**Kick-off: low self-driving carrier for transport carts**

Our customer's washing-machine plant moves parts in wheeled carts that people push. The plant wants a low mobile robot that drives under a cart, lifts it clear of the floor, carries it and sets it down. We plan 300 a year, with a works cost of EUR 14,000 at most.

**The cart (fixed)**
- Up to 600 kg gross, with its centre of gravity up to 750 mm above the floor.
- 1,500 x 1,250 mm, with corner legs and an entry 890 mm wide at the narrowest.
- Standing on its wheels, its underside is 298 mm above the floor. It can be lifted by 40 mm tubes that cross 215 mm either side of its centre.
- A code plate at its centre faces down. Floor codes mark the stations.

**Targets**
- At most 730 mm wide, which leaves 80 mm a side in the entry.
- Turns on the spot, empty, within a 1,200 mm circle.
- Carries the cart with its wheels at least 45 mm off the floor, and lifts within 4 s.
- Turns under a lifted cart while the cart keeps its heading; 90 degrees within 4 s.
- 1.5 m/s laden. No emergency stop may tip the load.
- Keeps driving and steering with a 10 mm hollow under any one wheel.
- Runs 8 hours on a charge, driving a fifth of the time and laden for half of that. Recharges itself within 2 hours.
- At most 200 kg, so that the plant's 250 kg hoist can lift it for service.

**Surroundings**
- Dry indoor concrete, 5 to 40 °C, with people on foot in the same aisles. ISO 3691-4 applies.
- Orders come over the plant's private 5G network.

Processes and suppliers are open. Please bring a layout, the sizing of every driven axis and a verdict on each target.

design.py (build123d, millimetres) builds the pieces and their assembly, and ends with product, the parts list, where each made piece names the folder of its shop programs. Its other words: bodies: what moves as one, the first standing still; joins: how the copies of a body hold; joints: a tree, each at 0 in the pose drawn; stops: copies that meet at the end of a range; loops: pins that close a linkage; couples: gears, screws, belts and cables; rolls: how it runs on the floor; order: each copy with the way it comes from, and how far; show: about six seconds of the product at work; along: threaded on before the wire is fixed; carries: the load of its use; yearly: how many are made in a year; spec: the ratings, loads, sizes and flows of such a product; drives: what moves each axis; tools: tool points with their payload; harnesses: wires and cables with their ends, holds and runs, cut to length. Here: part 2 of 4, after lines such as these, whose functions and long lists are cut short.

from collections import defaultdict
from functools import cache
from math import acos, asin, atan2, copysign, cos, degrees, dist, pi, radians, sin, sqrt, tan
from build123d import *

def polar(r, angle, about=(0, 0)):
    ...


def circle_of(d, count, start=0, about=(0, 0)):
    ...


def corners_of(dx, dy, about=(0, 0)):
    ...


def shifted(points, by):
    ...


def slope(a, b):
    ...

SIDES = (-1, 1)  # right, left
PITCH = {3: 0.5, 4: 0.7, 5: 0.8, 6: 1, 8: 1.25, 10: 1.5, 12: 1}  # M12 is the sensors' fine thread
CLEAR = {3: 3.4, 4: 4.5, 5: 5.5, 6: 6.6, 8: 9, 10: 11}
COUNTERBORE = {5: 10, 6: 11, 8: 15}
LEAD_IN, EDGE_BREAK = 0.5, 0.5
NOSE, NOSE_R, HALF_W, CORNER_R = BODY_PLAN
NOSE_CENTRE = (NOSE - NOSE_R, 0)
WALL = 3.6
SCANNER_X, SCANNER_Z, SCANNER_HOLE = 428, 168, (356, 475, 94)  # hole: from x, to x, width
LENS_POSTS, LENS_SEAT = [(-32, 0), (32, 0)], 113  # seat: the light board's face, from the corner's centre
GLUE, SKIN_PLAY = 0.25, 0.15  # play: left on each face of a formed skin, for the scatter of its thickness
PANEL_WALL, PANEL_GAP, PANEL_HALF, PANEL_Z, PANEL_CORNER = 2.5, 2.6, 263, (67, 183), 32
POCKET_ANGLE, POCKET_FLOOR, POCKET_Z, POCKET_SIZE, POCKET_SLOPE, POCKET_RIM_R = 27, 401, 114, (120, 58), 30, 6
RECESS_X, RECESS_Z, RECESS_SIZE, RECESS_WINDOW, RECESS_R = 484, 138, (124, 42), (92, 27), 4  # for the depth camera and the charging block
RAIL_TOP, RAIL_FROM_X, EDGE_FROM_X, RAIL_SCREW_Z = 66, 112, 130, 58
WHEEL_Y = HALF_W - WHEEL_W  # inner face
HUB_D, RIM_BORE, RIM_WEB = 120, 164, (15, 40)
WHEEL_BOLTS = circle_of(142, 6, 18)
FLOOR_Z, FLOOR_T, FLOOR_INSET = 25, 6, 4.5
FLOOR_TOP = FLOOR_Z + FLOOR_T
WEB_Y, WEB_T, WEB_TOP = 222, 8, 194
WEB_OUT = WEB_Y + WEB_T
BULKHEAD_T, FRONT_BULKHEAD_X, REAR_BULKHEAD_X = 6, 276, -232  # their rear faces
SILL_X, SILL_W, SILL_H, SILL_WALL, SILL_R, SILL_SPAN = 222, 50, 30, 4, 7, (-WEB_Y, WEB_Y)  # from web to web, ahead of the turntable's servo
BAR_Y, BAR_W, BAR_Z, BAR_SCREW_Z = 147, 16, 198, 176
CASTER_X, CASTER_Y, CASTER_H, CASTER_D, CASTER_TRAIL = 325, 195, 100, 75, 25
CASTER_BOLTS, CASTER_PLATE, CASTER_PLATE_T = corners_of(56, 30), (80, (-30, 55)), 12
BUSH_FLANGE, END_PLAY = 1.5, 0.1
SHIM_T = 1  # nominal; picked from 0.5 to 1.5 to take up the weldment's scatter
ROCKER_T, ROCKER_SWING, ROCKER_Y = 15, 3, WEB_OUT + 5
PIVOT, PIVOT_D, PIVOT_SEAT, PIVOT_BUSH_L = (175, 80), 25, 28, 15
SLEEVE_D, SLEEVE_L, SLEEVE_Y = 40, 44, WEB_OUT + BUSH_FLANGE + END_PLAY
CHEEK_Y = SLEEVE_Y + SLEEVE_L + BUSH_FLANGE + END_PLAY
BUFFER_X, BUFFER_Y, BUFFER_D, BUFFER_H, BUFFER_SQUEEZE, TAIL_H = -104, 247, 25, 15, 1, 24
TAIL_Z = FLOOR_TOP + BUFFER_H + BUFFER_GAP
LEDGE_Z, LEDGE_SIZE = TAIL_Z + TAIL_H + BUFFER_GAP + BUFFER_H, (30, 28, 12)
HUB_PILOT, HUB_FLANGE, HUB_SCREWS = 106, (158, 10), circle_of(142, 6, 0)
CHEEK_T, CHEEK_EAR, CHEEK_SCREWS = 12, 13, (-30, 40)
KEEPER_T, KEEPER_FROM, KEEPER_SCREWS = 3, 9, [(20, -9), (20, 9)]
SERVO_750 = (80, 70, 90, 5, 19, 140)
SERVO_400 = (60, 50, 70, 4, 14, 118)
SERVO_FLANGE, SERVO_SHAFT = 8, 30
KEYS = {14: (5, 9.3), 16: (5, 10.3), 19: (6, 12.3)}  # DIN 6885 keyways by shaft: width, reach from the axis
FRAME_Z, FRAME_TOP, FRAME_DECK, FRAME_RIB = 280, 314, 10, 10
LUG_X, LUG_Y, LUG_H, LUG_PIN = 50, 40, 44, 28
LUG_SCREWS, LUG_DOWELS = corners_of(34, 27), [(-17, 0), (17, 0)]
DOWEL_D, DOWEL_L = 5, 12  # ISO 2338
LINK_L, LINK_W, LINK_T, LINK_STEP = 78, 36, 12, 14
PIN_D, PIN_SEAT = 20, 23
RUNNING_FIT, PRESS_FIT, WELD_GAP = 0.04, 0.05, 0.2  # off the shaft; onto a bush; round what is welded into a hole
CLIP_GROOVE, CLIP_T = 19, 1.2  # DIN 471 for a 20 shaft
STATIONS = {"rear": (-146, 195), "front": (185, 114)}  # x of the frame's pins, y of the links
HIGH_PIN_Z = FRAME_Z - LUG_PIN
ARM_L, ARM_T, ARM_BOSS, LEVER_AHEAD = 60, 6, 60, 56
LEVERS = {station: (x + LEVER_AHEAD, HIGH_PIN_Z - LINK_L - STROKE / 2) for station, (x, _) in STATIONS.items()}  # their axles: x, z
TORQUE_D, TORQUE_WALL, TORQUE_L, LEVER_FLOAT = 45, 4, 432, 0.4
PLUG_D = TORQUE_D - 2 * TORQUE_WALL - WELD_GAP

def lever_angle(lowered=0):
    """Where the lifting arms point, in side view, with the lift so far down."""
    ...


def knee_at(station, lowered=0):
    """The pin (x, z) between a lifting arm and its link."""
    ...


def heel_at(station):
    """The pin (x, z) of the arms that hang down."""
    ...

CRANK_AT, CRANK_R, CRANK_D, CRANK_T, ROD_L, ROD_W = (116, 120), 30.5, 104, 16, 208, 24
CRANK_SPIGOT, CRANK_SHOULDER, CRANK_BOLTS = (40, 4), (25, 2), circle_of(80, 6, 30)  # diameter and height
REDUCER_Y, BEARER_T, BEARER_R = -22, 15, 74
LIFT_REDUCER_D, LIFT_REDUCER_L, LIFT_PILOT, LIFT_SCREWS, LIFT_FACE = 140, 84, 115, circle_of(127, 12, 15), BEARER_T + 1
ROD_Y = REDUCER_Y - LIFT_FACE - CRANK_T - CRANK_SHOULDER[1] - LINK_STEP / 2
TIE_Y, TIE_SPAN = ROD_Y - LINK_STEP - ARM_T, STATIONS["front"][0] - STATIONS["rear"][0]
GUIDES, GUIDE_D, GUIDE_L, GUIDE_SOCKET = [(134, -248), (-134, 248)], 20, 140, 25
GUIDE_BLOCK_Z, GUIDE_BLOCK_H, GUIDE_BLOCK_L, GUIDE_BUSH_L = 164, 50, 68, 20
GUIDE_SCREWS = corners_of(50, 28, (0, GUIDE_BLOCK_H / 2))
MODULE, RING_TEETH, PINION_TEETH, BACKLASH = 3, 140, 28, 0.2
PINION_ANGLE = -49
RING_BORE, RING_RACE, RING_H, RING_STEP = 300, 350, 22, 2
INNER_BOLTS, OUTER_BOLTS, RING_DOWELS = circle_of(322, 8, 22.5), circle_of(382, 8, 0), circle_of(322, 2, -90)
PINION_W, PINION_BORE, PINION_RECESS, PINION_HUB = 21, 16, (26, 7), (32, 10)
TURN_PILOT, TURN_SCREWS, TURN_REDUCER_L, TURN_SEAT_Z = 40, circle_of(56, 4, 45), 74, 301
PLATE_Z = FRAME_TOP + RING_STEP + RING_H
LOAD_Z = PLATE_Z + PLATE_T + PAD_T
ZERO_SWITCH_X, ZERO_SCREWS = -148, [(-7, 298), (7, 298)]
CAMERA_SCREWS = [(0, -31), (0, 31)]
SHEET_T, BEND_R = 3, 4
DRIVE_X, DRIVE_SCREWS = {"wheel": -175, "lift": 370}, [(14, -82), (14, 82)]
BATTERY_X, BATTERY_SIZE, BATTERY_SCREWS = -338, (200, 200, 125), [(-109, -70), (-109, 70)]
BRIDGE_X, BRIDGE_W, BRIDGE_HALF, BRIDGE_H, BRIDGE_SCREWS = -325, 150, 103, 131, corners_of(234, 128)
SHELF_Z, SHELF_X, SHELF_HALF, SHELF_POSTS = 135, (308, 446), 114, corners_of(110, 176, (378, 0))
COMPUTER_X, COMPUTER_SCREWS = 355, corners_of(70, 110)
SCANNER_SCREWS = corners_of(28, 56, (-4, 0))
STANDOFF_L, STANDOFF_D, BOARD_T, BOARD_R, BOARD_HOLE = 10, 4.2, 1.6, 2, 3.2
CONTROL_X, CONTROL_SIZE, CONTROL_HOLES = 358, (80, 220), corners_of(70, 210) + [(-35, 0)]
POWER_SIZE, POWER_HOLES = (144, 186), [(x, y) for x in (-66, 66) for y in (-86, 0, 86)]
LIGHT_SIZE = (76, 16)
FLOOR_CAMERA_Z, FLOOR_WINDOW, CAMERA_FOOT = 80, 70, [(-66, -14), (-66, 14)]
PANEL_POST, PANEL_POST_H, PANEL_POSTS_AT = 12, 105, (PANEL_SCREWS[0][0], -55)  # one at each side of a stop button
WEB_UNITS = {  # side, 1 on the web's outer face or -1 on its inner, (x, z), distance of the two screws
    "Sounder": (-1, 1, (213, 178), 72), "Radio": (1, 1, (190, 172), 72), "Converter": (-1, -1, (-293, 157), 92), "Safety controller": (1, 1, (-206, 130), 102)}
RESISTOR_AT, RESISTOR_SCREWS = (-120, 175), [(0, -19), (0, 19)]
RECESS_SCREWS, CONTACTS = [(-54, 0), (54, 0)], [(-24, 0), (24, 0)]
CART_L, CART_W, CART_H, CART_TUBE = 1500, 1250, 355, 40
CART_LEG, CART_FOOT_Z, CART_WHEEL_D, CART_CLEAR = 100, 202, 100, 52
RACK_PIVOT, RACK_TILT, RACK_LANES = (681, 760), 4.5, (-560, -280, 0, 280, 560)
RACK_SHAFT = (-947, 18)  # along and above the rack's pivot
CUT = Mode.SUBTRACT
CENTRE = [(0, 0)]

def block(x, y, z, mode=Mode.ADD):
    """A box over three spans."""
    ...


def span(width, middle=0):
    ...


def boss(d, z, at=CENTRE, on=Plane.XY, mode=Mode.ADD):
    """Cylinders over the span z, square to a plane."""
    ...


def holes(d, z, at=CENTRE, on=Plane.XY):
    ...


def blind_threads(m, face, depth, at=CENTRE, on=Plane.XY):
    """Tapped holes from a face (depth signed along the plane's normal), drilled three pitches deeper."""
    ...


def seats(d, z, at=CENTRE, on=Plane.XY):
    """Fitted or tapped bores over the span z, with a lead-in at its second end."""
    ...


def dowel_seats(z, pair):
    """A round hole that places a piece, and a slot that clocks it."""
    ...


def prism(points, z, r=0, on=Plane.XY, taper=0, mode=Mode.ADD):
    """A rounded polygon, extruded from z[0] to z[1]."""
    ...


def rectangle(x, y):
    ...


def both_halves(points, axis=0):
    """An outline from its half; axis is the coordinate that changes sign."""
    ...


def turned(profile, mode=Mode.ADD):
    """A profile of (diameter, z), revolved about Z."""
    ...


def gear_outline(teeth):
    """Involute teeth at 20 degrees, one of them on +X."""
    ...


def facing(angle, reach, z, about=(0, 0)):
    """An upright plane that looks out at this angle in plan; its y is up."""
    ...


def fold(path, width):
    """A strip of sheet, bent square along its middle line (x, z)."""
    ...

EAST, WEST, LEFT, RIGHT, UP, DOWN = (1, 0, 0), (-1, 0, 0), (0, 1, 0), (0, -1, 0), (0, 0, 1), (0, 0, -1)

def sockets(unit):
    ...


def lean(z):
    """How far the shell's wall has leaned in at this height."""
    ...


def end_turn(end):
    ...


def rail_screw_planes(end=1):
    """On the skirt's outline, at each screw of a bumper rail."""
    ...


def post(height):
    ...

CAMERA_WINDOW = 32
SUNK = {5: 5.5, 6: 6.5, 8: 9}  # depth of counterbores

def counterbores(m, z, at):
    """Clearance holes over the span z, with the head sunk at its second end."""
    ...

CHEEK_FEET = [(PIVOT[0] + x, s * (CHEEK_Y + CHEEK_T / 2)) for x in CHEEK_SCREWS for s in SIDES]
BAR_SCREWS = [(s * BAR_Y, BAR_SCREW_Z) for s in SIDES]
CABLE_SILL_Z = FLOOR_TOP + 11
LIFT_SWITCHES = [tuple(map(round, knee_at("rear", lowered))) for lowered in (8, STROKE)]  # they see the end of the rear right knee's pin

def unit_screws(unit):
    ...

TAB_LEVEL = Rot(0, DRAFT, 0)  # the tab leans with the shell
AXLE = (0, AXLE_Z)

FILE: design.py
def rocker_blank(stock=0):
    z, tip, seat, tail = (0, ROCKER_T), CASTER_X + CASTER_PLATE[0] / 2, CASTER_H + CASTER_PLATE_T, BUFFER_X - BUFFER_D / 2 - 2
    with BuildPart() as part:
        prism([(0, 46), (232, 46, 20), (270, seat, 15), (tip, seat), (tip, 126, 5), (280, 150, 30), (230, 114, 20), (160, 114, 20), (146, 96, 10),
               (112, 96, 30), (50, 160)], z)
        prism(rectangle((tail, 0), (TAIL_Z, TAIL_Z + TAIL_H)), z, 2)
        boss(HUB_FLANGE[0] + 2, z, [AXLE])
        holes(HUB_PILOT - 2 * stock, z, [AXLE])
        holes(SLEEVE_D + WELD_GAP, z, [PIVOT])
    return part.part


def make_rocker():
    with BuildPart() as part:
        add(rocker_blank())
        holes(6, (0, ROCKER_T), shifted(HUB_SCREWS, AXLE))
    return part.part


def make_pivot_sleeve():
    with BuildPart() as part:
        boss(SLEEVE_D, (0, SLEEVE_L))
        for z in ((0, SLEEVE_L), (SLEEVE_L, 0)):
            seats(PIVOT_SEAT, z)
    return part.part


CHEEK_FOOT, CHEEK_ENDS = FLOOR_TOP + SHIM_T - PIVOT[1], (-38, 48)


def cheek_blank(stock=0):
    ear, (back, front) = CHEEK_FOOT + CHEEK_EAR, CHEEK_ENDS
    with BuildPart() as part:
        prism([(back, CHEEK_FOOT), (front, CHEEK_FOOT), (front, ear, 2), (30, ear, 3), (30, 22, 8), (-21, 22, 16), (-21, ear, 3), (back, ear, 2)], (0, CHEEK_T))
        holes(PIVOT_D - 2 * stock, (0, CHEEK_T))
    return part.part


def make_pivot_cheek():
    with BuildPart() as part:
        add(cheek_blank())
        seats(PIVOT_D, (0, CHEEK_T))
        holes(5, (0, CHEEK_T), KEEPER_SCREWS)
        holes(CLEAR[6], (0, -CHEEK_FOOT), [(x, CHEEK_T / 2) for x in CHEEK_SCREWS], Plane.XZ)
    return part.part


def shim(x, y, m, at):
    with BuildPart() as part:
        prism(rectangle(x, y), (0, SHIM_T), 2)
        holes(CLEAR[m], (0, SHIM_T), at)
    return part.part


def make_cheek_shim():
    return shim(CHEEK_ENDS, span(CHEEK_T), 6, [(x, 0) for x in CHEEK_SCREWS])


def chamfered_rod(d, z, edge=1):
    """The profile of a plain pin with a lead-in at both ends."""
    return [(0, z[0]), (d - 2 * edge, z[0]), (d, z[0] + edge), (d, z[1] - edge), (d - 2 * edge, z[1]), (0, z[1])]


PIVOT_PIN_PROFILE = chamfered_rod(PIVOT_D - RUNNING_FIT, (WEB_Y - CHEEK_Y - CHEEK_T, 8))
KEEPER_SLOT = (-0.1, KEEPER_T + 0.2)


def make_pivot_pin():
    with BuildPart() as part:
        turned(PIVOT_PIN_PROFILE)
        block((KEEPER_FROM, PIVOT_D), span(PIVOT_D), KEEPER_SLOT, CUT)
    return part.part


def make_keeper_plate():
    with BuildPart() as part:
        prism(rectangle((KEEPER_FROM + 0.2, 29), span(36)), (0, KEEPER_T), 2)
        holes(CLEAR[5], (0, KEEPER_T), KEEPER_SCREWS)
    return part.part


# ---------------------------------------------------------------- lift linkage

LUG_SLOT_FLOOR, FORK_LEAD_IN = LUG_PIN - LINK_W / 2 - 2, 1


def make_lug():
    with BuildPart() as part:
        block(span(LUG_X), span(LUG_Y), (0, LUG_H))
        block(span(LUG_X), span(LINK_STEP), (LUG_SLOT_FLOOR, LUG_H), CUT)
        prism(both_halves([(LINK_STEP / 2, LUG_H - FORK_LEAD_IN), (LINK_STEP / 2 + FORK_LEAD_IN, LUG_H)]), span(LUG_X), on=Plane.YZ, mode=CUT)
        seats(PIN_D, span(LUG_Y), [(0, LUG_PIN)], Plane.XZ)
        dowel_seats((0, LUG_SLOT_FLOOR), LUG_DOWELS)
        holes(6 - PITCH[6], (0, LUG_H), LUG_SCREWS)
        holes(6, (0, 16), LUG_SCREWS)
    return part.part


def eye_bar(length, width, stock):
    """A flat bar between two eyes; stock is left in the bores for boring."""
    z, eyes = (0, LINK_T), [(0, 0), (length, 0)]
    with BuildPart() as part:
        block((0, length), span(width), z)
        boss(LINK_W, z, eyes)
        (holes if stock else seats)(PIN_SEAT - 2 * stock, z, eyes)
    return part.part


def make_link(stock=0):
    return eye_bar(LINK_L, LINK_W, stock)


def make_connecting_rod(stock=0):
    return eye_bar(ROD_L, ROD_W, stock)


def make_tie_rod(stock=0):
    return eye_bar(TIE_SPAN, ROD_W, stock)


def make_torque_arm():
    z, flank = (0, ARM_T), degrees(acos((ARM_BOSS - LINK_W) / (2 * ARM_L)))
    with BuildPart() as part:
        prism(both_halves([polar(ARM_BOSS / 2, flank), polar(LINK_W / 2, flank, (ARM_L, 0))], 1), z)
        for x, outside, bore in ((0, ARM_BOSS, TORQUE_D + WELD_GAP), (ARM_L, LINK_W, PIN_D)):
            boss(outside, z, [(x, 0)])
            holes(bore, z, [(x, 0)])
    return part.part


def make_torque_tube():
    with BuildPart() as part:
        boss(TORQUE_D, span(TORQUE_L))
        holes(TORQUE_D - 2 * TORQUE_WALL, span(TORQUE_L))
    return part.part


def make_tube_plug():
    with BuildPart() as part:
        boss(PLUG_D, (0, LINK_T))
        seats(PIN_SEAT, (LINK_T, 0))
    return part.part


JOURNAL = PIN_D - RUNNING_FIT


def clipped_end(at, tail=2.6):
    """The end of a journal from its circlip groove on."""
    past = at + CLIP_T + 0.1
    return [(JOURNAL, at), (CLIP_GROOVE, at), (CLIP_GROOVE, past), (JOURNAL, past), (JOURNAL, past + tail - 0.8), (JOURNAL - 1.6, past + tail),
            (0, past + tail)]


GRIPS = {"Link pin": LUG_Y, "Knee pin": LINK_STEP + 2 * ARM_T, "Heel pin": 2 * LINK_STEP + 3 * ARM_T}


def pin_profile(name):
    return [(0, -3), (25, -3), (25, 0), (JOURNAL, 0), *clipped_end(GRIPS[name] + END_PLAY)]


def headed_pin(name):
    with BuildPart() as part:
        turned(pin_profile(name))
    return part.part


def make_link_pin():
    return headed_pin("Link pin")


def make_knee_pin():
    return headed_pin("Knee pin")


def make_heel_pin():
    return headed_pin("Heel pin")


SHAFT_CLIP_Y = WEB_OUT + LEVER_FLOAT


def make_cross_shaft():
    """A bell crank's axle, which lies in both side webs."""
    with BuildPart() as part:
        turned(both_halves(clipped_end(SHAFT_CLIP_Y), 1))
    return part.part


CRANK_PROFILE = [(0, -CRANK_SPIGOT[1]), (CRANK_SPIGOT[0] - 1, -CRANK_SPIGOT[1]), (CRANK_SPIGOT[0] - RUNNING_FIT, LEAD_IN - CRANK_SPIGOT[1]),
                 (CRANK_SPIGOT[0] - RUNNING_FIT, 0), (CRANK_D, 0), (CRANK_D, CRANK_T), (0, CRANK_T)]
CRANK_PIN_FROM = CRANK_T + CRANK_SHOULDER[1]
CRANK_PIN_PROFILE = [(0, CRANK_T), (CRANK_SHOULDER[0], CRANK_T), (CRANK_SHOULDER[0], CRANK_PIN_FROM), (JOURNAL, CRANK_PIN_FROM),
                     *clipped_end(CRANK_PIN_FROM + LINK_STEP)]


def make_crank():
    """Disc and overhung pin in one piece, bolted to the reducer's output flange."""
    with BuildPart() as pin:
        turned(CRANK_PIN_PROFILE)
    with BuildPart() as part:
        turned(CRANK_PROFILE)
        counterbores(8, (0, CRANK_T), CRANK_BOLTS)
        with Locations((CRANK_R, 0)):
            add(pin.part)
    return part.part


def make_guide_rod():
    with BuildPart() as part:
        turned(chamfered_rod(GUIDE_D - RUNNING_FIT, (-GUIDE_L, 0)))
        blind_threads(8, 0, -15)
    return part.part


GUIDE_BACK, GUIDE_EAR, GUIDE_NOSE = WEB_OUT + SHIM_T - GUIDES[1][1], 11, 17


def make_guide_shim():
    return shim(span(GUIDE_BLOCK_L), (0, GUIDE_BLOCK_H), 8, GUIDE_SCREWS)


def make_guide_block():
    with BuildPart() as part:
        block(span(GUIDE_BLOCK_L), (GUIDE_BACK, GUIDE_BACK + GUIDE_EAR), (0, GUIDE_BLOCK_H))
        block(span(2 * GUIDE_NOSE), (GUIDE_BACK, GUIDE_NOSE), (0, GUIDE_BLOCK_H))
        for z in ((0, GUIDE_BLOCK_H), (GUIDE_BLOCK_H, 0)):
            seats(PIN_SEAT, z)
        holes(CLEAR[8], (0, -GUIDE_BACK), GUIDE_SCREWS, Plane.XZ)
    return part.part


# ---------------------------------------------------------------- brackets, charging block and boards

MID = SHEET_T / 2
BAR_ENDS = (REAR_BULKHEAD_X - MID, FRONT_BULKHEAD_X + BULKHEAD_T + MID)
CABLE_BAR = [(BAR_ENDS[0], BAR_SCREW_Z - 9), (BAR_ENDS[0], BAR_Z + MID), (BAR_ENDS[1], BAR_Z + MID), (BAR_ENDS[1], BAR_SCREW_Z - 9)]
BATTERY_BRIDGE = both_halves([(-BRIDGE_HALF - 22, MID), (-BRIDGE_HALF, MID), (-BRIDGE_HALF, BRIDGE_H - MID)])
BRIDGE_STANDOFFS = [(y, x) for x, y in POWER_HOLES]
CAMERA_BRACKET, CAMERA_BRACKET_W = [(-76, MID), (-46, MID), (-46, FLOOR_CAMERA_Z - FLOOR_TOP - MID), (38, FLOOR_CAMERA_Z - FLOOR_TOP - MID)], 46


def make_cable_bar():
    with BuildPart() as part:
        fold(CABLE_BAR, BAR_W)
        holes(CLEAR[5], span(2 * NOSE), [(0, BAR_SCREW_Z)], Plane.YZ)
    return part.part


def make_battery_bridge():
    with BuildPart() as part:
        fold(BATTERY_BRIDGE, BRIDGE_W)
        holes(CLEAR[5], (0, SHEET_T), BRIDGE_SCREWS)
        holes(STANDOFF_D, (BRIDGE_H - SHEET_T, BRIDGE_H), BRIDGE_STANDOFFS)
    return part.part


def make_camera_bracket():
    with BuildPart() as part:
        fold(CAMERA_BRACKET, CAMERA_BRACKET_W)
        holes(CLEAR[5], (0, SHEET_T), CAMERA_FOOT)
        holes(CAMERA_WINDOW, (0, FLOOR_CAMERA_Z))
        holes(CLEAR[4], (0, FLOOR_CAMERA_Z), [(y, x) for x, y in CAMERA_SCREWS])
    return part.part


def make_shelf():
    z = (0, SHEET_T)
    with BuildPart() as part:
        prism(rectangle(SHELF_X, span(2 * SHELF_HALF)), z, 12)
        holes(CLEAR[5], z, SHELF_POSTS)
        holes(CLEAR[4], z, shifted(COMPUTER_SCREWS, (COMPUTER_X, 0)) + shifted(SCANNER_SCREWS, (SCANNER_X, 0)))
        holes(STANDOFF_D, z, shifted(CONTROL_HOLES, (CONTROL_X, 0)))
    return part.part


def make_shelf_post():
    return post(SHELF_Z - FLOOR_TOP)


CHARGE_BLOCK, CHARGE_NOSE = (122, 36, 10), (RECESS_WINDOW[0] - 1, RECESS_WINDOW[1] - 1, 4)
CONTACT_PROFILE = [(0, -26), (5, -26), (6, -25.5), (6, 0), (22, 0), (22, 3), (20, 4), (0, 4)]


def make_charging_block():
    with BuildPart() as part:
        block(span(CHARGE_BLOCK[0]), span(CHARGE_BLOCK[1]), (-CHARGE_BLOCK[2], 0))
        prism(rectangle(span(CHARGE_NOSE[0]), span(CHARGE_NOSE[1])), (0, CHARGE_NOSE[2]), 4)
        holes(6.2, span(30), CONTACTS)
        holes(4, span(30), RECESS_SCREWS)
    return part.part


def make_charging_contact():
    with BuildPart() as part:
        turned(CONTACT_PROFILE)
    return part.part


def board(size, at):
    with BuildPart() as part:
        prism(rectangle(*map(span, size)), (0, BOARD_T), BOARD_R)
        holes(BOARD_HOLE, (0, BOARD_T), at)
    return part.part


def make_power_board():
    return board(POWER_SIZE, POWER_HOLES)


def make_control_board():
    return board(CONTROL_SIZE, CONTROL_HOLES)


def make_light_board():
    return board(LIGHT_SIZE, LENS_POSTS)


# ---------------------------------------------------------------- bought units

def hexagon(flats):
    return circle_of(flats / cos(radians(30)), 6)


def octagon(flats, corner):
    a, b = flats / 2, flats / 2 - corner
    return both_halves([(b, -a), (a, -b), (a, b), (b, a)])


def key(shaft, z):
    width, reach = KEYS[shaft]
    block((0, reach - 0.3), span(width - 0.02), z)


def servo_outlets(size):
    """The middles of the turnable outlets for the motor's and the feedback's leads."""
    return {"motor": (size[0] / 2 + 7, 9, 65 - size[5]), "feedback": (size[0] / 2 + 7, -9, 25 - size[5])}


def servo_case(size):
    square, pilot, circle, screw, shaft, length = size
    with BuildPart() as part:
        prism(octagon(square, 0.07 * square), (-SERVO_FLANGE, 0))
        prism(octagon(square, 0.31 * square), (14 - length, -SERVO_FLANGE))  # stator and brake
        prism(octagon(square - 6, 0.27 * square), (-length, 14 - length))  # encoder cap
        turned(chamfered_rod(pilot - RUNNING_FIT, (-2, 3)))
        holes(CLEAR[screw], (-SERVO_FLANGE, 0), circle_of(circle, 4, 45))
        holes(shaft + 0.1, (10 - length, 3))
        holes(square / 2 + 1, (-71, -14))
        for x, y, z in servo_outlets(size).values():
            block(span(14, x), span(14, y), span(14, z))
    return part.part


def servo_rotor(size):
    with BuildPart() as part:
        turned(chamfered_rod(size[4], (10.5 - size[5], SERVO_SHAFT)))
        boss(size[0] / 2, (-70.9, -14.1))
        key(size[4], (7, SERVO_SHAFT - 2))
    return part.part


def motor_seat(size, face):
    """A reducer's adapter for this servo, and the room for its input hub."""
    holes(size[1], (face, face + 4))
    holes(size[3], (face, face + 11), circle_of(size[2], 4, 45))
    holes(size[4] + 7, (face, face + 6))
    holes(size[4] + 11.1, (face + 5.9, face + 40.1))
    holes(12.1, (face, face + 70))


def reducer_input(size):
    """Keyed hub and sun shaft, from the motor's face."""
    with BuildPart() as part:
        turned([(size[4], 6), (size[4] + 11, 6), (size[4] + 11, 40), (12, 40), (12, 52), (0, 52), (0, SERVO_SHAFT + 1), (size[4], SERVO_SHAFT + 1)])
        block((0, KEYS[size[4]][1]), span(KEYS[size[4]][0]), (0, SERVO_SHAFT), CUT)
    return part.part


HUB_FACE = WHEEL_Y + RIM_WEB[0] - ROCKER_Y - ROCKER_T  # the wheel's seat, from the rocker's outer face


def make_hub_reducer():
    with BuildPart() as part:
        turned([(0, -ROCKER_T), (HUB_PILOT - 2, -ROCKER_T), (HUB_PILOT - RUNNING_FIT, 1 - ROCKER_T), (HUB_PILOT - RUNNING_FIT, 0), (HUB_FLANGE[0], 0),
                HUB_FLANGE, (104, HUB_FLANGE[1]), (104, 17), (80, 17), (80, 30), (90, 30), (90, 36), (0, 36)])
        motor_seat(SERVO_750, -ROCKER_T)
        holes(CLEAR[6], (0, HUB_FLANGE[1]), HUB_SCREWS)
    return part.part


def make_hub_output():
    with BuildPart() as part:
        turned([(80.1, HUB_FACE - 12), (160, HUB_FACE - 12), (160, HUB_FACE), (HUB_D - RUNNING_FIT, HUB_FACE), (HUB_D - RUNNING_FIT, HUB_FACE + 23),
                (HUB_D - 2, HUB_FACE + 24), (0, HUB_FACE + 24),
                (0, 38), (30, 38), (30, 36.1), (90.1, 36.1), (90.1, 29.9), (80.1, 29.9)])
        holes(8, (HUB_FACE - 12, HUB_FACE), WHEEL_BOLTS)
        holes(COUNTERBORE[6], (HUB_FACE - 12, HUB_FACE), HUB_SCREWS)  # the key reaches the unit's screws through these
    return part.part


def planetary_case(square, length, pilot, screw, at, servo, journal):
    with BuildPart() as part:
        prism(octagon(square, 0.06 * square), (-length, 0))
        turned(chamfered_rod(pilot - RUNNING_FIT, (-2, 3)))
        motor_seat(servo, -length)
        holes(0.6 * square + 0.1, (44.9 - length, -9.9))
        holes(journal + 0.1, (-10, 3))
        holes(screw, (-2 * screw - 1, 0), at)
    return part.part


def planetary_output(square, length, journal, shaft, z):
    """Planet carrier and keyed shaft; z is the span of the hub's seat."""
    with BuildPart() as part:
        turned([(0, 53 - length), (13, 53 - length), (13, 45 - length), (0.6 * square, 45 - length), (0.6 * square, -10), (journal, -10), (journal, z[0]),
                (shaft - 0.02, z[0]), (shaft - 0.02, z[1] - 0.5), (shaft - 1, z[1]), (0, z[1])])
        key(shaft, (z[0] + 0.5, z[1] - 1))
        holes(5, (z[1] - 13, z[1]))
    return part.part


def make_lift_reducer():
    """A cycloidal unit with its motor adapter; z = 0 is the face of its mounting flange."""
    pilot = LIFT_PILOT - RUNNING_FIT
    with BuildPart() as part:
        turned([(0, -54), (118, -54), (118, -30), (LIFT_REDUCER_D, -30), (LIFT_REDUCER_D, 0), (pilot, 0), (pilot, 11), (pilot - 2, 12), (0, 12)])
        prism(octagon(SERVO_750[0], 5), (-LIFT_REDUCER_L, -54))
        motor_seat(SERVO_750, -LIFT_REDUCER_L)
        turned([(0, -39.1), (109.1, -39.1), (109.1, 4.1), (CRANK_D + 0.1, 4.1), (CRANK_D + 0.1, 12), (0, 12)], CUT)
        holes(6, (-13, 0), LIFT_SCREWS)
    return part.part


def make_lift_output():
    with BuildPart() as part:
        turned([(0, -31), (13, -31), (13, -39), (109, -39), (109, 4), (CRANK_D, 4), (CRANK_D, LIFT_FACE), (0, LIFT_FACE)])
        seats(CRANK_SPIGOT[0], (LIFT_FACE - CRANK_SPIGOT[1] - 1, LIFT_FACE))
        holes(8, (0, LIFT_FACE), CRANK_BOLTS)
    return part.part


PINION_Z = FRAME_TOP + 1
PINION_SEAT = (PINION_Z - PINION_HUB[1] - TURN_SEAT_Z, PINION_Z - TURN_SEAT_Z + PINION_W - PINION_RECESS[1] - 0.5)
TURN_SQUARE = 60


def make_slewing_inner_ring():
    with BuildPart() as part:
        turned([(RING_BORE, 0), (RING_RACE, 0), (RING_RACE, 8), (RING_RACE + 8, 12), (RING_RACE, 16), (RING_RACE, RING_H), (RING_BORE, RING_H)])
        counterbores(8, (0, RING_H), INNER_BOLTS)
        holes(DOWEL_D, (0, RING_H), RING_DOWELS)
    return part.part


def make_slewing_gear_ring():
    race = RING_RACE + 0.2
    with BuildPart() as part:
        extrude(Rot(0, 0, PINION_ANGLE) * gear_outline(RING_TEETH), RING_H, dir=UP)
        turned([(0, 0), (race, 0), (race, 8 - RING_STEP), (race + 8, 12 - RING_STEP), (race, 16 - RING_STEP), (race, RING_H), (0, RING_H)], CUT)
        holes(8, (0, RING_H), OUTER_BOLTS)
    return part.part


CASTER_AXLE = (-CASTER_TRAIL, CASTER_D / 2 - CASTER_H)


def make_caster_mount():
    with BuildPart() as part:
        prism(rectangle(span(76), span(54)), (-10, 0), 6)
        turned([(0, -10), (52, -10), (52, -15), (20, -15), (20, -19), (30, -19), (30, -21), (0, -21)])
        holes(8, (-10, 0), CASTER_BOLTS)
    return part.part


def make_caster_fork():
    x, z = CASTER_AXLE
    with BuildPart() as part:
        turned([(20.1, -15), (52, -15), (52, -24), (0, -24), (0, -21.1), (30.1, -21.1), (30.1, -18.9), (20.1, -18.9)])
        prism([(-24, -24), (22, -24), (x + 12, z - 14, 10), (x - 16, z - 14, 10)], span(15.8), on=Plane.XZ)
        holes(12.1, span(16), [CASTER_AXLE], Plane.XZ)
    return part.part


def make_caster_wheels():
    with BuildPart() as part:
        turned(both_halves([(12, 8), (CASTER_D, 8, 2), (CASTER_D, 30, 4), (50, 30), (48, 27), (0, 27)], 1))
    return part.part


def sleeve(bore, outside, length, flange=0):
    """A bush, washer or spacer on z = 0."""
    with BuildPart() as part:
        boss(outside, (0, length))
        if flange:
            boss(flange, (-BUSH_FLANGE, 0))
        holes(bore, (-BUSH_FLANGE, length))
    return part.part


TRIM_WALL, TRIM_GRIP, TRIM_L = 1.5, 5, 184


def make_edge_trim():
    with BuildPart() as part:
        prism(both_halves([(BULKHEAD_T / 2 + TRIM_WALL, -TRIM_GRIP), (BULKHEAD_T / 2 + TRIM_WALL, TRIM_WALL, 2)]), span(TRIM_L), on=Plane.XZ)
        block(span(BULKHEAD_T), span(TRIM_L), (-TRIM_GRIP, 0), CUT)
    return part.part


def make_circlip():
    with BuildPart() as part:
        boss(24, (0, CLIP_T), [(0, -0.4)])
        prism(rectangle(span(11), (8, 14)), (0, CLIP_T), 1.5)
        holes(CLIP_GROOVE, (0, CLIP_T))
        holes(2, (0, CLIP_T), [(-3.2, 11.7), (3.2, 11.7)])
        block(span(2), (0, 15), (0, CLIP_T), CUT)
    return part.part


def round_unit(profile, unit=None):
    with BuildPart() as part:
        turned(profile)
        if unit:
            sockets(unit)
    return part.part


def nut(thread, flats, height):
    with BuildPart() as part:
        prism(hexagon(flats), (0, height))
        holes(thread, (0, height))
    return part.part


def screw(standard, m, length):
    with BuildPart() as part:
        shank = [(0, -length), (m - PITCH[m], -length), (m, PITCH[m] / 2 - length)]
        if standard == "ISO4762":
            head = {3: 5.5, 4: 7, 5: 8.5, 6: 10, 8: 13}[m]
            top = [(m, 0), (head, 0), (head, m, 0.1 * m), (0, m)]
        elif standard == "ISO7380":
            head = {3: 5.7, 4: 7.6, 5: 9.5, 6: 10.5, 8: 14}[m]
            top = [(m, 0), (head, 0), (head, 0.1 * m), (0.7 * head, 0.55 * m, 0.4 * m), (0, 0.55 * m)]
        else:
            top = [(m, -0.62 * m), (2.24 * m, 0), (0, 0)]
        turned(shank + top)
        prism(hexagon((0.8 if standard == "ISO4762" else 0.55) * m), (top[-1][1] - 0.45 * m, top[-1][1]), mode=CUT)
    return part.part


def make_battery():
    length, width, height = BATTERY_SIZE
    with BuildPart() as part:
        prism(rectangle(span(length), span(width)), (0, height), 6)
        block((-length / 2 - 18, 0), span(170), (0, 4))
        holes(CLEAR[5], (0, 4), BATTERY_SCREWS)
        sockets("Battery")
    return part.part


def make_servo_drive():
    with BuildPart() as part:
        prism(rectangle(span(90), span(150)), (0, 35), 2)
        prism(rectangle(span(30, DRIVE_SCREWS[0][0]), span(178)), (0, 4), 4)
        for k in range(-6, 7):
            block(span(90), span(5, 10 * k), (30, 35), CUT)
        holes(CLEAR[5], (0, 4), DRIVE_SCREWS)
        sockets("Servo drive")
    return part.part


def make_computer():
    with BuildPart() as part:
        prism(rectangle(span(100), span(130)), (-40, 0), 3)
        for k in range(-5, 6):
            block(span(100), span(5, 11 * k), (-40, -34), CUT)
        holes(4, (-9, 0), COMPUTER_SCREWS)
        sockets("Computer")
    return part.part


def make_scanner():
    with BuildPart() as part:
        prism(both_halves([(-42, -43, 6), (44, -43, 32)], 1), (0, 23))
        turned([(0, 23), (84, 23), (84, 33), (76, 34), (84, 66), (88, 67), (88, 75, 3), (60, 79), (0, 79)])
        holes(4, (0, 9), SCANNER_SCREWS)
        sockets("Scanner")
    return part.part


def make_code_camera():
    with BuildPart() as part:
        prism(rectangle(span(44), span(44)), (-32, 0), 3)
        prism(rectangle(span(30), span(74)), (-4, 0), 4)
        turned([(0, 0), (CAMERA_WINDOW - 1, 0), (CAMERA_WINDOW - 1, 12), (16, 12), (12, 9), (0, 9)])  # lens and ring light
        holes(CLEAR[4], (-4, 0), CAMERA_SCREWS)
        sockets("Code camera")
    return part.part


def make_depth_camera():
    with BuildPart() as part:
        prism(rectangle(span(90), span(25)), (-21, 3), 4)
        prism(rectangle(span(118), span(16)), (-6, 0), 3)
        holes(4, (-6, 0), RECESS_SCREWS)
        holes(11, (2, 3), [(-28, 0), (0, 0), (28, 0)])
        sockets("Depth camera")
    return part.part


def web_unit(unit, length, height, depth):
    """A box on a mounting strip; height is its span about the two screws."""
    with BuildPart() as part:
        prism(rectangle(span(length), height), (0, depth), 3)
        prism(rectangle(span(WEB_UNITS[unit][3] + 12), span(14)), (0, 4), 3)
        holes(CLEAR[4], (0, 4), unit_screws(unit))
        if unit == "Radio":
            boss(9, (-50, -20), [(2, 8), (22, 8)], Plane.XZ)  # aerials
        elif unit == "Sounder":
            holes(3, (depth - 2, depth), CENTRE + circle_of(14, 6) + circle_of(28, 12))
        sockets(unit)
    return part.part


RESISTOR_L = 66


def make_brake_resistor():
    with BuildPart() as part:
        prism(both_halves([(24, 0), (24, 4), (13, 4), (13, 24, 6)]), span(RESISTOR_L), on=Plane.YZ)
        holes(CLEAR[4], (0, 4), RESISTOR_SCREWS)
    return part.part


def make_push_button():
    return round_unit([(0, -24), (16, -24), (16, 0), (20, 0), (19, 2), (15, 2), (15, 1), (13, 1), (13, 2.5), (0, 2.5)], "Push button")


ISOLATOR_STUDS, ISOLATOR_DEPTH = [(-13, 0), (13, 0)], 32


def make_isolator():
    with BuildPart() as part:
        prism(rectangle(span(50), span(44)), (-ISOLATOR_DEPTH, 0), 8)
        boss(22, (0, 16))
        boss(12, (16, 60))
        prism(rectangle(span(6), span(20)), (60, 80), 2)  # key
        boss(6, (-ISOLATOR_DEPTH - 10, -ISOLATOR_DEPTH), ISOLATOR_STUDS)
    return part.part


ZERO_SWITCH_Z = (287, PLATE_Z - 3)


def make_zero_switch():
    with BuildPart() as part:
        prism(rectangle(span(26), ZERO_SWITCH_Z), (0, 13), 2)
        holes(CLEAR[4], (0, 13), ZERO_SCREWS)
    return part.part


TIE_MOUNT_H = 5


def make_tie_mount():
    with BuildPart() as part:
        block(span(16), span(8), (0, TIE_MOUNT_H))
        block(span(6), span(8), (1.2, TIE_MOUNT_H - 1.6), CUT)
    return part.part


# ---------------------------------------------------------------- the cart: the customer's load

CART_TOP = LOAD_Z + CART_H
CART_LEGS = corners_of(CART_L - CART_LEG, CART_W - CART_LEG)
CART_AXLE = CART_CLEAR + CART_WHEEL_D / 2 - CART_FOOT_Z  # below the foot plate
CART_TRAIL = 22
RACK_SPAN, RACK_RAIL = (-1472, 30), (20, 80)  # along and above the rack's pivot
RACK_POSTS = (-1455, -975, -522)


def make_cart_frame():
    x_out, y_out = (CART_L - CART_TUBE) / 2, (CART_W - CART_TUBE) / 2
    low, high = (LOAD_Z, LOAD_Z + CART_TUBE), (CART_TOP - CART_TUBE, CART_TOP)
    with BuildPart() as part:
        for z, lanes, bars in ((low, (-y_out, -215, 215, y_out), (-x_out, -215, 215, x_out)), (high, (-y_out, 0, y_out), (-x_out, x_out))):
            for y in lanes:
                block(span(CART_L), span(CART_TUBE, y), z)
            for x in bars:
                block(span(CART_TUBE, x), span(CART_W), z)
        for x, y in [*corners_of(2 * x_out, 2 * y_out), (0, -y_out), (0, y_out), (-x_out, 0), (x_out, 0)]:
            block(span(CART_TUBE, x), span(CART_TUBE, y), (low[1], high[0]))
        for s, end in corners_of(2, 2):
            face = (s * (CART_W / 2 - 8), s * (CART_W / 2 - 2))
            for x, way in ((end * (x_out - 20), -end), (end * 20, end)):
                prism([(x, low[1]), (x + way * 56, low[1]), (x, low[1] + 60)], face, on=Plane.XZ)
        for s in SIDES:
            block((610, CART_L / 2), span(CART_TUBE, s * y_out), (CART_TOP, CART_TOP + 16))
        with BuildLine() as handle:
            FilletPolyline(*both_halves([(-CART_L / 2 + 5, -y_out, CART_TOP - 20), (-900, -y_out, CART_TOP - 20), (-900, -y_out, 935)], 1), radius=40)
        with BuildSketch(Plane(handle.line @ 0, z_dir=handle.line % 0)):
            Circle(16)
        sweep(path=handle.line)
    return part.part


def make_cart_leg():
    """An extension leg with its foot plate and two gussets."""
    face = CART_LEG / 2
    with BuildPart() as part:
        prism(rectangle(span(CART_LEG), span(CART_LEG)), (CART_FOOT_Z + 20, LOAD_Z), 8)
        prism(rectangle(span(120), span(120)), (CART_FOOT_Z, CART_FOOT_Z + 20), 6)
        for plane, s in ((Plane.XZ, 1), (Plane.YZ, -1)):
            prism([(face, LOAD_Z), (face + 55, LOAD_Z), (face, LOAD_Z - 55)], span(6, s * (face - 12)), on=plane)
    return part.part


def make_cart_code_cross():
    """Flat bars that hold the cart's code over the upward camera."""
    z = (LOAD_Z + CART_TUBE, LOAD_Z + CART_TUBE + 3)
    with BuildPart() as part:
        block(span(40), span(CART_W - 2 * CART_TUBE - 2), z)
        block(span(470), span(40), z)
        block(span(160), span(160), z)
    return part.part


def cart_fork(trail):
    with BuildPart() as part:
        prism([(-30, -5), (30, -5), (26 - trail, CART_AXLE - 24, 22), (-26 - trail, CART_AXLE - 24, 22)], span(46), on=Plane.XZ)
        block(span(200), span(38), (-200, -22), CUT)
        prism(rectangle(span(108), span(90)), (-5, 0), 8)
        boss(12, span(46), [(-trail, CART_AXLE)], Plane.XZ)
        for s in SIDES:
            prism(circle_of(20, 6, 0, (-trail, CART_AXLE)), (s * 23, s * 30), on=Plane.XZ)
        if trail:
            boss(72, (-20, -5))
            prism([(-25, -21), (-128, -38), (-128, -44), (-92, -44), (-108, -82), (-100, -86), (-76, -44), (-25, -36)], span(40), on=Plane.XZ)  # brake pedal
    return part.part


def make_cart_fixed_fork():
    return cart_fork(0)


def make_cart_swivel_fork():
    return cart_fork(CART_TRAIL)


def make_cart_tread():
    with BuildPart() as part:
        turned([(68, -16), (CART_WHEEL_D, -16, 8), (CART_WHEEL_D, 16, 8), (68, 16)])
    return part.part


def make_cart_hub():
    with BuildPart() as part:
        turned(both_halves([(12, 18), (28, 18), (32, 9), (60, 9), (62, 15), (68, 15)], 1))
    return part.part

def make_cart_rack():
    """Slotted aluminium rails on cross members, about the rack's pivot."""
    with BuildPart() as part:
        for y in RACK_LANES:
            block(RACK_SPAN, span(30, y), RACK_RAIL)
            for s in SIDES:
                block(RACK_SPAN, span(8, y + s * 15), span(5, sum(RACK_RAIL) / 2), CUT)
            block((-20, 30), span(40, y), (RACK_RAIL[1], 138))  # lane stop
        block(span(40), span(1160), span(40))
        block((16, 20), span(1100), span(10), CUT)
        block((-1285, -1220), span(1150), (8, RACK_RAIL[0]))
        block((RACK_SPAN[0] - 4, RACK_SPAN[0]), span(1150), RACK_RAIL)
        boss(16, span(1120), [(22, 112)], Plane.XZ)
        boss(30, span(CART_W + 10), on=Plane.XZ)
        for s in SIDES:
            block((RACK_POSTS[0], -20), (s * 571, s * 575), (106, 114))  # side guard
            for x in RACK_POSTS:
                block(span(30, x), (s * 575, s * 580), (RACK_RAIL[0], 128))
        holes(36, span(CART_W), [RACK_SHAFT], Plane.XZ)
    return part.part


def make_cart_rollers():
    with BuildPart() as part:
        block((-1440, -20), span(20), (RACK_RAIL[1], RACK_RAIL[1] + 6))
        boss(23, span(18), [(-1425 + 26 * k, RACK_RAIL[1] + 14) for k in range(54)], Plane.XZ)
    return part.part


PILLOW_FOOT = span(15, CART_TOP + 16 + 7.5 - RACK_PIVOT[1])


def make_cart_pillow_block():
    with BuildPart() as part:
        prism(both_halves([(69, PILLOW_FOOT[0]), (69, PILLOW_FOOT[1]), (38, PILLOW_FOOT[1]), (33, 0)]), span(36))
        boss(68, span(38))
        holes(30, span(38))
    return part.part


def make_cart_take_up():
    with BuildPart() as part:
        prism(both_halves([(28, -66), (28, -30), (44, -28), (44, 28)]), (0, 26), 3)
        boss(72, (0, 30))
        block(span(32), (-54, -38), (0, 30), CUT)
        holes(36, (0, 30))
    return part.part


def make_cart_slide():
    """The guide in which a take-up bearing sets the rack's slope."""
    with BuildPart() as part:
        block(span(104), (-190, -120), (-10, 0))
        for s in SIDES:
            block((s * 44, s * 60), (-132, 28), (-10, 26))
        block(span(72), (-160, -142), (0, 30))
        holes(16, (130, 170), [(0, 14)], Plane.XZ)
    return part.part


def make_cart_spindle():
    with BuildPart() as part:
        boss(16, (66, 226), [(0, 14)], Plane.XZ)
        for z in ((66, 80), (160, 172)):
            prism(circle_of(30, 6, 0, (0, 14)), z, on=Plane.XZ)
    return part.part


def make_cart_shaft():
    with BuildPart() as part:
        boss(36, span(CART_W + 90))
        for s in SIDES:
            holes(8, span(20, s * (CART_W / 2 + 45)))
    return part.part


def make_cart_bolt():
    with BuildPart() as part:
        prism(circle_of(18, 6), (0, 9))
    return part.part


def make_cart_chain():
    """The lashing chain, hung over the shaft."""
    with BuildPart() as part:
        boss(52, span(14), on=Plane.XZ)
        holes(36, span(14), on=Plane.XZ)
        for k in range(14):
            with BuildSketch((Plane.YZ, Plane.XZ)[k % 2]):
                with Locations((0, -40 - 30 * k)):
                    SlotOverall(40, 26, rotation=90)
                    SlotOverall(26, 12, rotation=90, mode=CUT)
            extrude(amount=3.5, both=True)
    return part.part


# ---------------------------------------------------------------- where each copy stands, in the order of assembly

PLACES, BODIES, JOINS, SCREWS = defaultdict(list), defaultdict(list), [], {}
CAP, BUTTON, SUNK_HEAD = "ISO4762", "ISO7380", "ISO10642"  # class 10.9, fitted with medium threadlocker, which no join lists
FLIP = Rot(180, 0, 0)
HAND = {-1: "right", 1: "left"}
END = {-1: "rear", 1: "front"}


def put(piece, places, body="chassis"):
    """Notes copies of a piece on a body, and gives their names."""
    names = []
    for place in places if isinstance(places, list) else [places]:
        PLACES[piece].append(place)
        names.append(f"{piece}-{len(PLACES[piece])}")
    BODIES[body] += names
    return names


def place_of(copy):
    piece, _, number = copy.rpartition("-")
    return PLACES[piece][int(number) - 1]


def point(place, at=(0, 0, 0)):
    return [round(v, 4) for v in (place * Pos(*at)).position]


def heading(place, way=UP):
    return [round(v, 6) for v in (place * Pos(*way)).position - place.position]


def step(copies, way=UP, travel=250):
    return {"put": copies, "from": list(way), "travel": travel}


def along_axis(copies, travel, way=UP):
    """Steps that bring copies in along their own z."""
    ways = defaultdict(list)
    for copy in copies:
        ways[tuple(heading(place_of(copy), way))].append(copy)
    return [step(same, w, travel) for w, same in ways.items()]


def group(name, steps, **way_in):
    return [{"group": name, "steps": steps}, {"put": ["@" + name], **(way_in or {"from": list(UP), "travel": 300})}]


def joined(copies, to, how):
    JOINS.extend([copy, to, how] for copy in copies)
    return copies


def spots(base, points, z=0, turn=Pos()):
    return [base * Pos(u, v, z) * turn for u, v in points]


def screwed(standard, m, length, places, body="chassis", travel=0):
    name = {CAP: "Cap screw", BUTTON: "Button screw", SUNK_HEAD: "Countersunk screw"}[standard] + f" M{m}x{length}"
    SCREWS[name] = (standard, m, length)
    return along_axis(put(name, places, body), travel or length + 10)


def upright(x, y, z, angle=0):
    """For a plate drawn in side view: its z runs toward -y."""
    return Pos(x, y, z) * Rot(90, 0, 0) * Rot(0, 0, angle)


def side_plate(side, inner, thickness, at=(0, 0)):
    return upright(at[0], max(side * inner, side * (inner + thickness)), at[1])


def outward(at, y, side):
    """At (x, z), y from the middle; its z runs out to that side."""
    return facing(side * 90, y, at[1], (at[0], 0)).location


def caster_plate_place(end, side):
    """The plates on the right are those on the left, turned over."""
    return Pos(end * CASTER_X, side * CASTER_Y, CASTER_H) * (Pos() if side > 0 else Pos(0, 0, CASTER_PLATE_T) * FLIP)


def fit_chassis():
    floor, sill = put("Floor plate", Pos(0, 0, FLOOR_Z)), put("Front sill", Pos(SILL_X, 0, FLOOR_TOP + SILL_H / 2))
    bearer = joined(put("Crank bearer", upright(0, REDUCER_Y, 0)), sill[0], "weld")
    posts = put("Panel post", [end_turn(end) * Pos(*NOSE_CENTRE, FLOOR_TOP) * Rot(0, 0, s * POCKET_ANGLE) * Pos(POCKET_FLOOR - PANEL_WALL, -s * u)
                               for end in SIDES for s in SIDES for u in PANEL_POSTS_AT])
    webs = [put(f"{HAND[s].title()} side web", side_plate(s, WEB_Y, WEB_T))[0] for s in SIDES]
    walls = put("Front bulkhead", Plane.YZ.offset(FRONT_BULKHEAD_X).location) + put("Rear bulkhead", Plane.YZ.offset(REAR_BULKHEAD_X).location)
    inside = Pos(0, FLOOR_TOP - RAIL_SCREW_Z, -WALL - SKIN_PLAY - lean(FLOOR_TOP)) * Plane.YZ.location.inverse() * TAB_LEVEL.inverse()
    tabs = put("Shell tab", [plane.location * inside for end in SIDES for plane in rail_screw_planes(end)])
    joined(sill + bearer + posts + webs + walls + tabs, floor[0], "weld")  # MAG fillets
    steps = [{"put": floor}, step(sill), step(bearer), step(webs), step(walls), step(tabs)]
    for side, web in zip(SIDES, webs):
        seat = joined(put("Rear caster plate", caster_plate_place(-1, side)), walls[1], "weld")
        ledge = put("Buffer ledge", Pos(BUFFER_X, side * WEB_OUT, LEDGE_Z) * end_turn(side))
        joined(walls + seat + ledge + sill, web, "weld")
        steps += [step(seat, WEST, 200), step(ledge, (0, side, 0), 100)]
    trim = joined(put("Edge trim", Pos(FRONT_BULKHEAD_X + BULKHEAD_T / 2, 0, CABLE_SILL_Z)), walls[0], "clamp")
    return [*group("welded chassis", [*steps, step(posts)]), {"put": trim, "path": [[0, 0, 15], [-25, 0, 0], [0, 0, 250]]}]


def fit_caster(end, side, body):
    at, name = Pos(end * CASTER_X, side * CASTER_Y, CASTER_H), f"{END[end]} {HAND[side]} caster"
    unit = put("Caster mount", at, body) + put("Caster fork", at, name) + put("Caster wheels", at * upright(CASTER_AXLE[0], 0, CASTER_AXLE[1]),
            name + " wheels")
    return [step(unit, DOWN, 110), *screwed(CAP, 8, 20, spots(at, CASTER_BOLTS, CASTER_PLATE_T), body)]


GEARMOTORS = {}


def fit_gearmotor(axis, kind, watts, at, length, body, driven, clocked=Pos()):
    """A reducer with its output face at this place, and its servo behind it: the reducer's copies and the servo's steps."""
    size, back = {750: SERVO_750, 400: SERVO_400}[watts], at * Pos(0, 0, -length)
    reducer = put(f"{kind} reducer", at, body) + put(f"{kind} reducer input", back, axis + " rotor") + put(f"{kind} reducer output", at * clocked, driven)
    servo = put(f"Servo {watts}", back, body) + put(f"Servo {watts} rotor", back, axis + " rotor")
    GEARMOTORS[axis] = (reducer, servo, size)
    return reducer, [step(servo, heading(at, DOWN), 40), *screwed(CAP, size[3], 16, spots(back, circle_of(size[2], 4, 45), -SERVO_FLANGE, FLIP), body)]


KNEES, HEELS = ({station: at(station) for station in STATIONS} for at in (knee_at, heel_at))
CRANK_REACH = dist(HEELS["rear"], CRANK_AT)
# The crank's pin passes under its axis, where the rod lies level.
CRANK_ANGLE = slope(CRANK_AT, HEELS["rear"]) + degrees(acos((CRANK_REACH**2 + CRANK_R**2 - ROD_L**2) / (2 * CRANK_REACH * CRANK_R)))
CRANK_PIN_AT = polar(CRANK_R, CRANK_ANGLE, CRANK_AT)


def fit_lift_drive():
    at, turn = upright(CRANK_AT[0], REDUCER_Y, CRANK_AT[1], -90), Rot(0, 0, CRANK_ANGLE + 90)
    reducer, servo = fit_gearmotor("lift", "Lift", 750, at, LIFT_REDUCER_L, "chassis", "crank", turn)
    crank = at * turn * Pos(0, 0, LIFT_FACE)
    return [*group("lift gearmotor", [{"put": reducer}, *servo], path=[[0, LIFT_FACE + 1, 0], [0, 0, 250]]),
            *screwed(CAP, 6, 25, spots(at, LIFT_SCREWS, BEARER_T)), step(put("Crank", crank, "crank"), RIGHT, 30),
            *screwed(CAP, 8, 20, spots(crank, CRANK_BOLTS, CRANK_T - SUNK[8]), "crank", 60)]


def fit_rocker(side):
    body, out, at = f"{HAND[side]} rocker", (0, side, 0), outward(PIVOT, SLEEVE_Y, side)
    arm = put("Rocker", side_plate(side, ROCKER_Y, ROCKER_T), body)
    seat, tube = put("Caster plate", caster_plate_place(1, side), body), put("Pivot sleeve", at, body)
    joined(seat + tube, arm[0], "weld")
    bushes = joined(put("Pivot bush", [at, at * Pos(0, 0, SLEEVE_L) * FLIP], body), tube[0], "press")
    face = outward(PIVOT, CHEEK_Y + CHEEK_T, side) * end_turn(-side)
    return [*along_axis(put("Rocker buffer", [Pos(BUFFER_X, side * BUFFER_Y, FLOOR_TOP), Pos(BUFFER_X, side * BUFFER_Y, LEDGE_Z) * FLIP]), 15),
            *group(body, [{"put": arm}, step(seat, DOWN, 30), step(tube, out, 30), *along_axis(bushes, 20, DOWN)],
                   path=[[0, 0, 10], [0, side * 30, 0], [0, 0, 250]]),
            step(put("Cheek shim", Pos(PIVOT[0], side * (CHEEK_Y + CHEEK_T / 2), FLOOR_TOP))),
            step(put("Pivot cheek", side_plate(side, CHEEK_Y, CHEEK_T, PIVOT))),
            *screwed(CAP, 6, 20, [Pos(x, y, FLOOR_TOP + SHIM_T + CHEEK_EAR) for x, y in CHEEK_FEET if y * side > 0]),
            step(put("Pivot pin", face), out, 80), step(put("Keeper plate", face), EAST, 15),
            *screwed(CAP, 5, 10, spots(face, KEEPER_SCREWS, KEEPER_T)), *fit_caster(1, side, body)]


def fit_wheel_drive(side):
    """Reducer and servo go in as one through the wheel arch, the motor first."""
    axis, body, hub = f"{HAND[side]} wheel", f"{HAND[side]} rocker", outward(AXLE, ROCKER_Y + ROCKER_T, side) * end_turn(side)
    reducer, servo = fit_gearmotor(axis, "Hub", 750, hub, ROCKER_T, body, axis, end_turn(side))
    return [*group(axis + " gearmotor", [{"put": reducer}, *servo], path=[[0, side * 32, 0], [5, 0, 0], [0, side * 240, 0]]),
            *screwed(CAP, 6, 20, spots(hub, HUB_SCREWS, HUB_FLANGE[1]), body, 100)]


def bushed(piece, start, end, y, body, **way_in):
    """A bar from start to end (x, z) in the layer y, built aside with its two bushes."""
    at = upright(start[0], y + (LINK_T - BUSH_FLANGE) / 2, start[1], slope(start, end))
    bar = put(piece, at, body)
    pressed = joined(put("Link bush", [at, at * Pos(dist(start, end), 0, 0)], body), bar[0], "press")
    return group(body, [{"put": bar}, step(pressed, LEFT, 20)], **way_in)


def clipped(at, y, side, body):
    return along_axis(put("Circlip", outward(at, y, side) * Rot(0, 0, 180), body), 10)


def pinned(pin, at, y, side, body, path=None):
    """A pin, pushed toward one side through a fork whose middle is y that way from the robot's, and its circlip."""
    head, tail = span(GRIPS[pin], y)
    pins = put(pin, outward(at, head, side), body)
    way_in = [{"put": pins, "path": path}] if path else along_axis(pins, GRIPS[pin] + 10, DOWN)
    return [*way_in, *clipped(at, tail + END_PLAY, side, body)]


def link_name(station, side):
    return f"{station} {HAND[side]} link"


def fit_lever(station):
    """The arms are slid on and welded one by one from the middle outward; their eyes and the plugs are reamed afterwards."""
    body, (x, z), y = f"{station} lever", LEVERS[station], STATIONS[station][1]
    forks = [(-y, 0), (y, 0), (TIE_Y, 90)] + [(ROD_Y, 90)] * (station == "rear")
    tube = put("Torque tube", upright(x, 0, z), body)
    steps = [{"put": tube}]
    for layer, turn in sorted({(layer, turn) for middle, turn in forks for layer in span(LINK_STEP + ARM_T, middle)}, key=lambda arm: (abs(arm[0]), arm[0])):
        arm = put("Torque arm", upright(x, layer + ARM_T / 2, z, lever_angle() + turn), body)
        steps.append(step(joined(arm, tube[0], "weld"), LEFT if layer > 0 else RIGHT, TORQUE_L / 2))
    ends = [outward((x, z), WEB_Y - LEVER_FLOAT - BUSH_FLANGE, s) * FLIP for s in SIDES]
    plugs = joined(put("Tube plug", ends, body), tube[0], "weld")
    bushes = [joined(put("Link bush", end, body), plug, "press")[0] for end, plug in zip(ends, plugs)]
    return [*group(body, [*steps, *along_axis(plugs, 20, DOWN), *along_axis(bushes, 20, DOWN)]), step(put("Cross shaft", upright(x, 0, z)), RIGHT, 480),
            *[entry for s in SIDES for entry in clipped((x, z), SHAFT_CLIP_Y, s, "chassis")]]


def fit_linkage():
    steps = [*bushed("Connecting rod", HEELS["rear"], CRANK_PIN_AT, ROD_Y, "connecting rod", path=[[0, -20, 0], [0, 0, 250]]),
             *clipped(CRANK_PIN_AT, LINK_STEP / 2 - ROD_Y, -1, "crank"), *fit_lever("rear"),
             *bushed("Tie rod", HEELS["rear"], HEELS["front"], TIE_Y, "tie rod", path=[[680, 0, 0]]),
             *pinned("Heel pin", HEELS["rear"], -(ROD_Y + TIE_Y) / 2, -1, "rear lever"),
             *fit_lever("front"),
             # This pin goes in from the right, as the bearer's toe lies to its left.
             *pinned("Knee pin", HEELS["front"], TIE_Y, 1, "front lever", path=[[0, -40, 0], [-90, 0, 0], [0, 0, 250]])]
    for station, (x, y) in STATIONS.items():
        for s in SIDES:
            steps += [*bushed("Link", (x, HIGH_PIN_Z), KNEES[station], s * y, link_name(station, s)),
                      *pinned("Knee pin", KNEES[station], y, s, f"{station} lever")]
    return steps


def fit_guides_and_switches():
    steps = []
    for s, (x, y) in zip(SIDES, GUIDES):
        at = Pos(x, y, GUIDE_BLOCK_Z) * end_turn(s)
        guide = put("Guide block", at)
        bushes = joined(put("Guide bush", [at, at * Pos(0, 0, GUIDE_BLOCK_H) * FLIP]), guide[0], "press")
        steps += [step(put("Guide shim", at * upright(0, GUIDE_BACK, 0))), *group(f"{HAND[s]} guide", [{"put": guide}, *along_axis(bushes, 25, DOWN)]),
                  *screwed(CAP, 8, 20, [at * Pos(u, GUIDE_BACK + GUIDE_EAR, v) * Rot(-90, 0, 0) for u, v in GUIDE_SCREWS])]
    tip = STATIONS["rear"][1] - GRIPS["Knee pin"] / 2 + pin_profile("Knee pin")[-1][1] + 2
    steps += [*along_axis(put("Lift switch", [outward(at, tip, -1) for at in LIFT_SWITCHES]), 25),
              *along_axis(put("Switch nut", [outward(at, WEB_OUT, -1) for at in LIFT_SWITCHES]), 30), step(put("Cable bar", [Pos(0, s * BAR_Y) for s in SIDES]))]
    ends = [facing(90 - 90 * end, abs(x) + MID, z, (0, y)).location for end, x in zip(SIDES, BAR_ENDS) for y, z in BAR_SCREWS]
    return steps + screwed(BUTTON, 5, 8, ends)
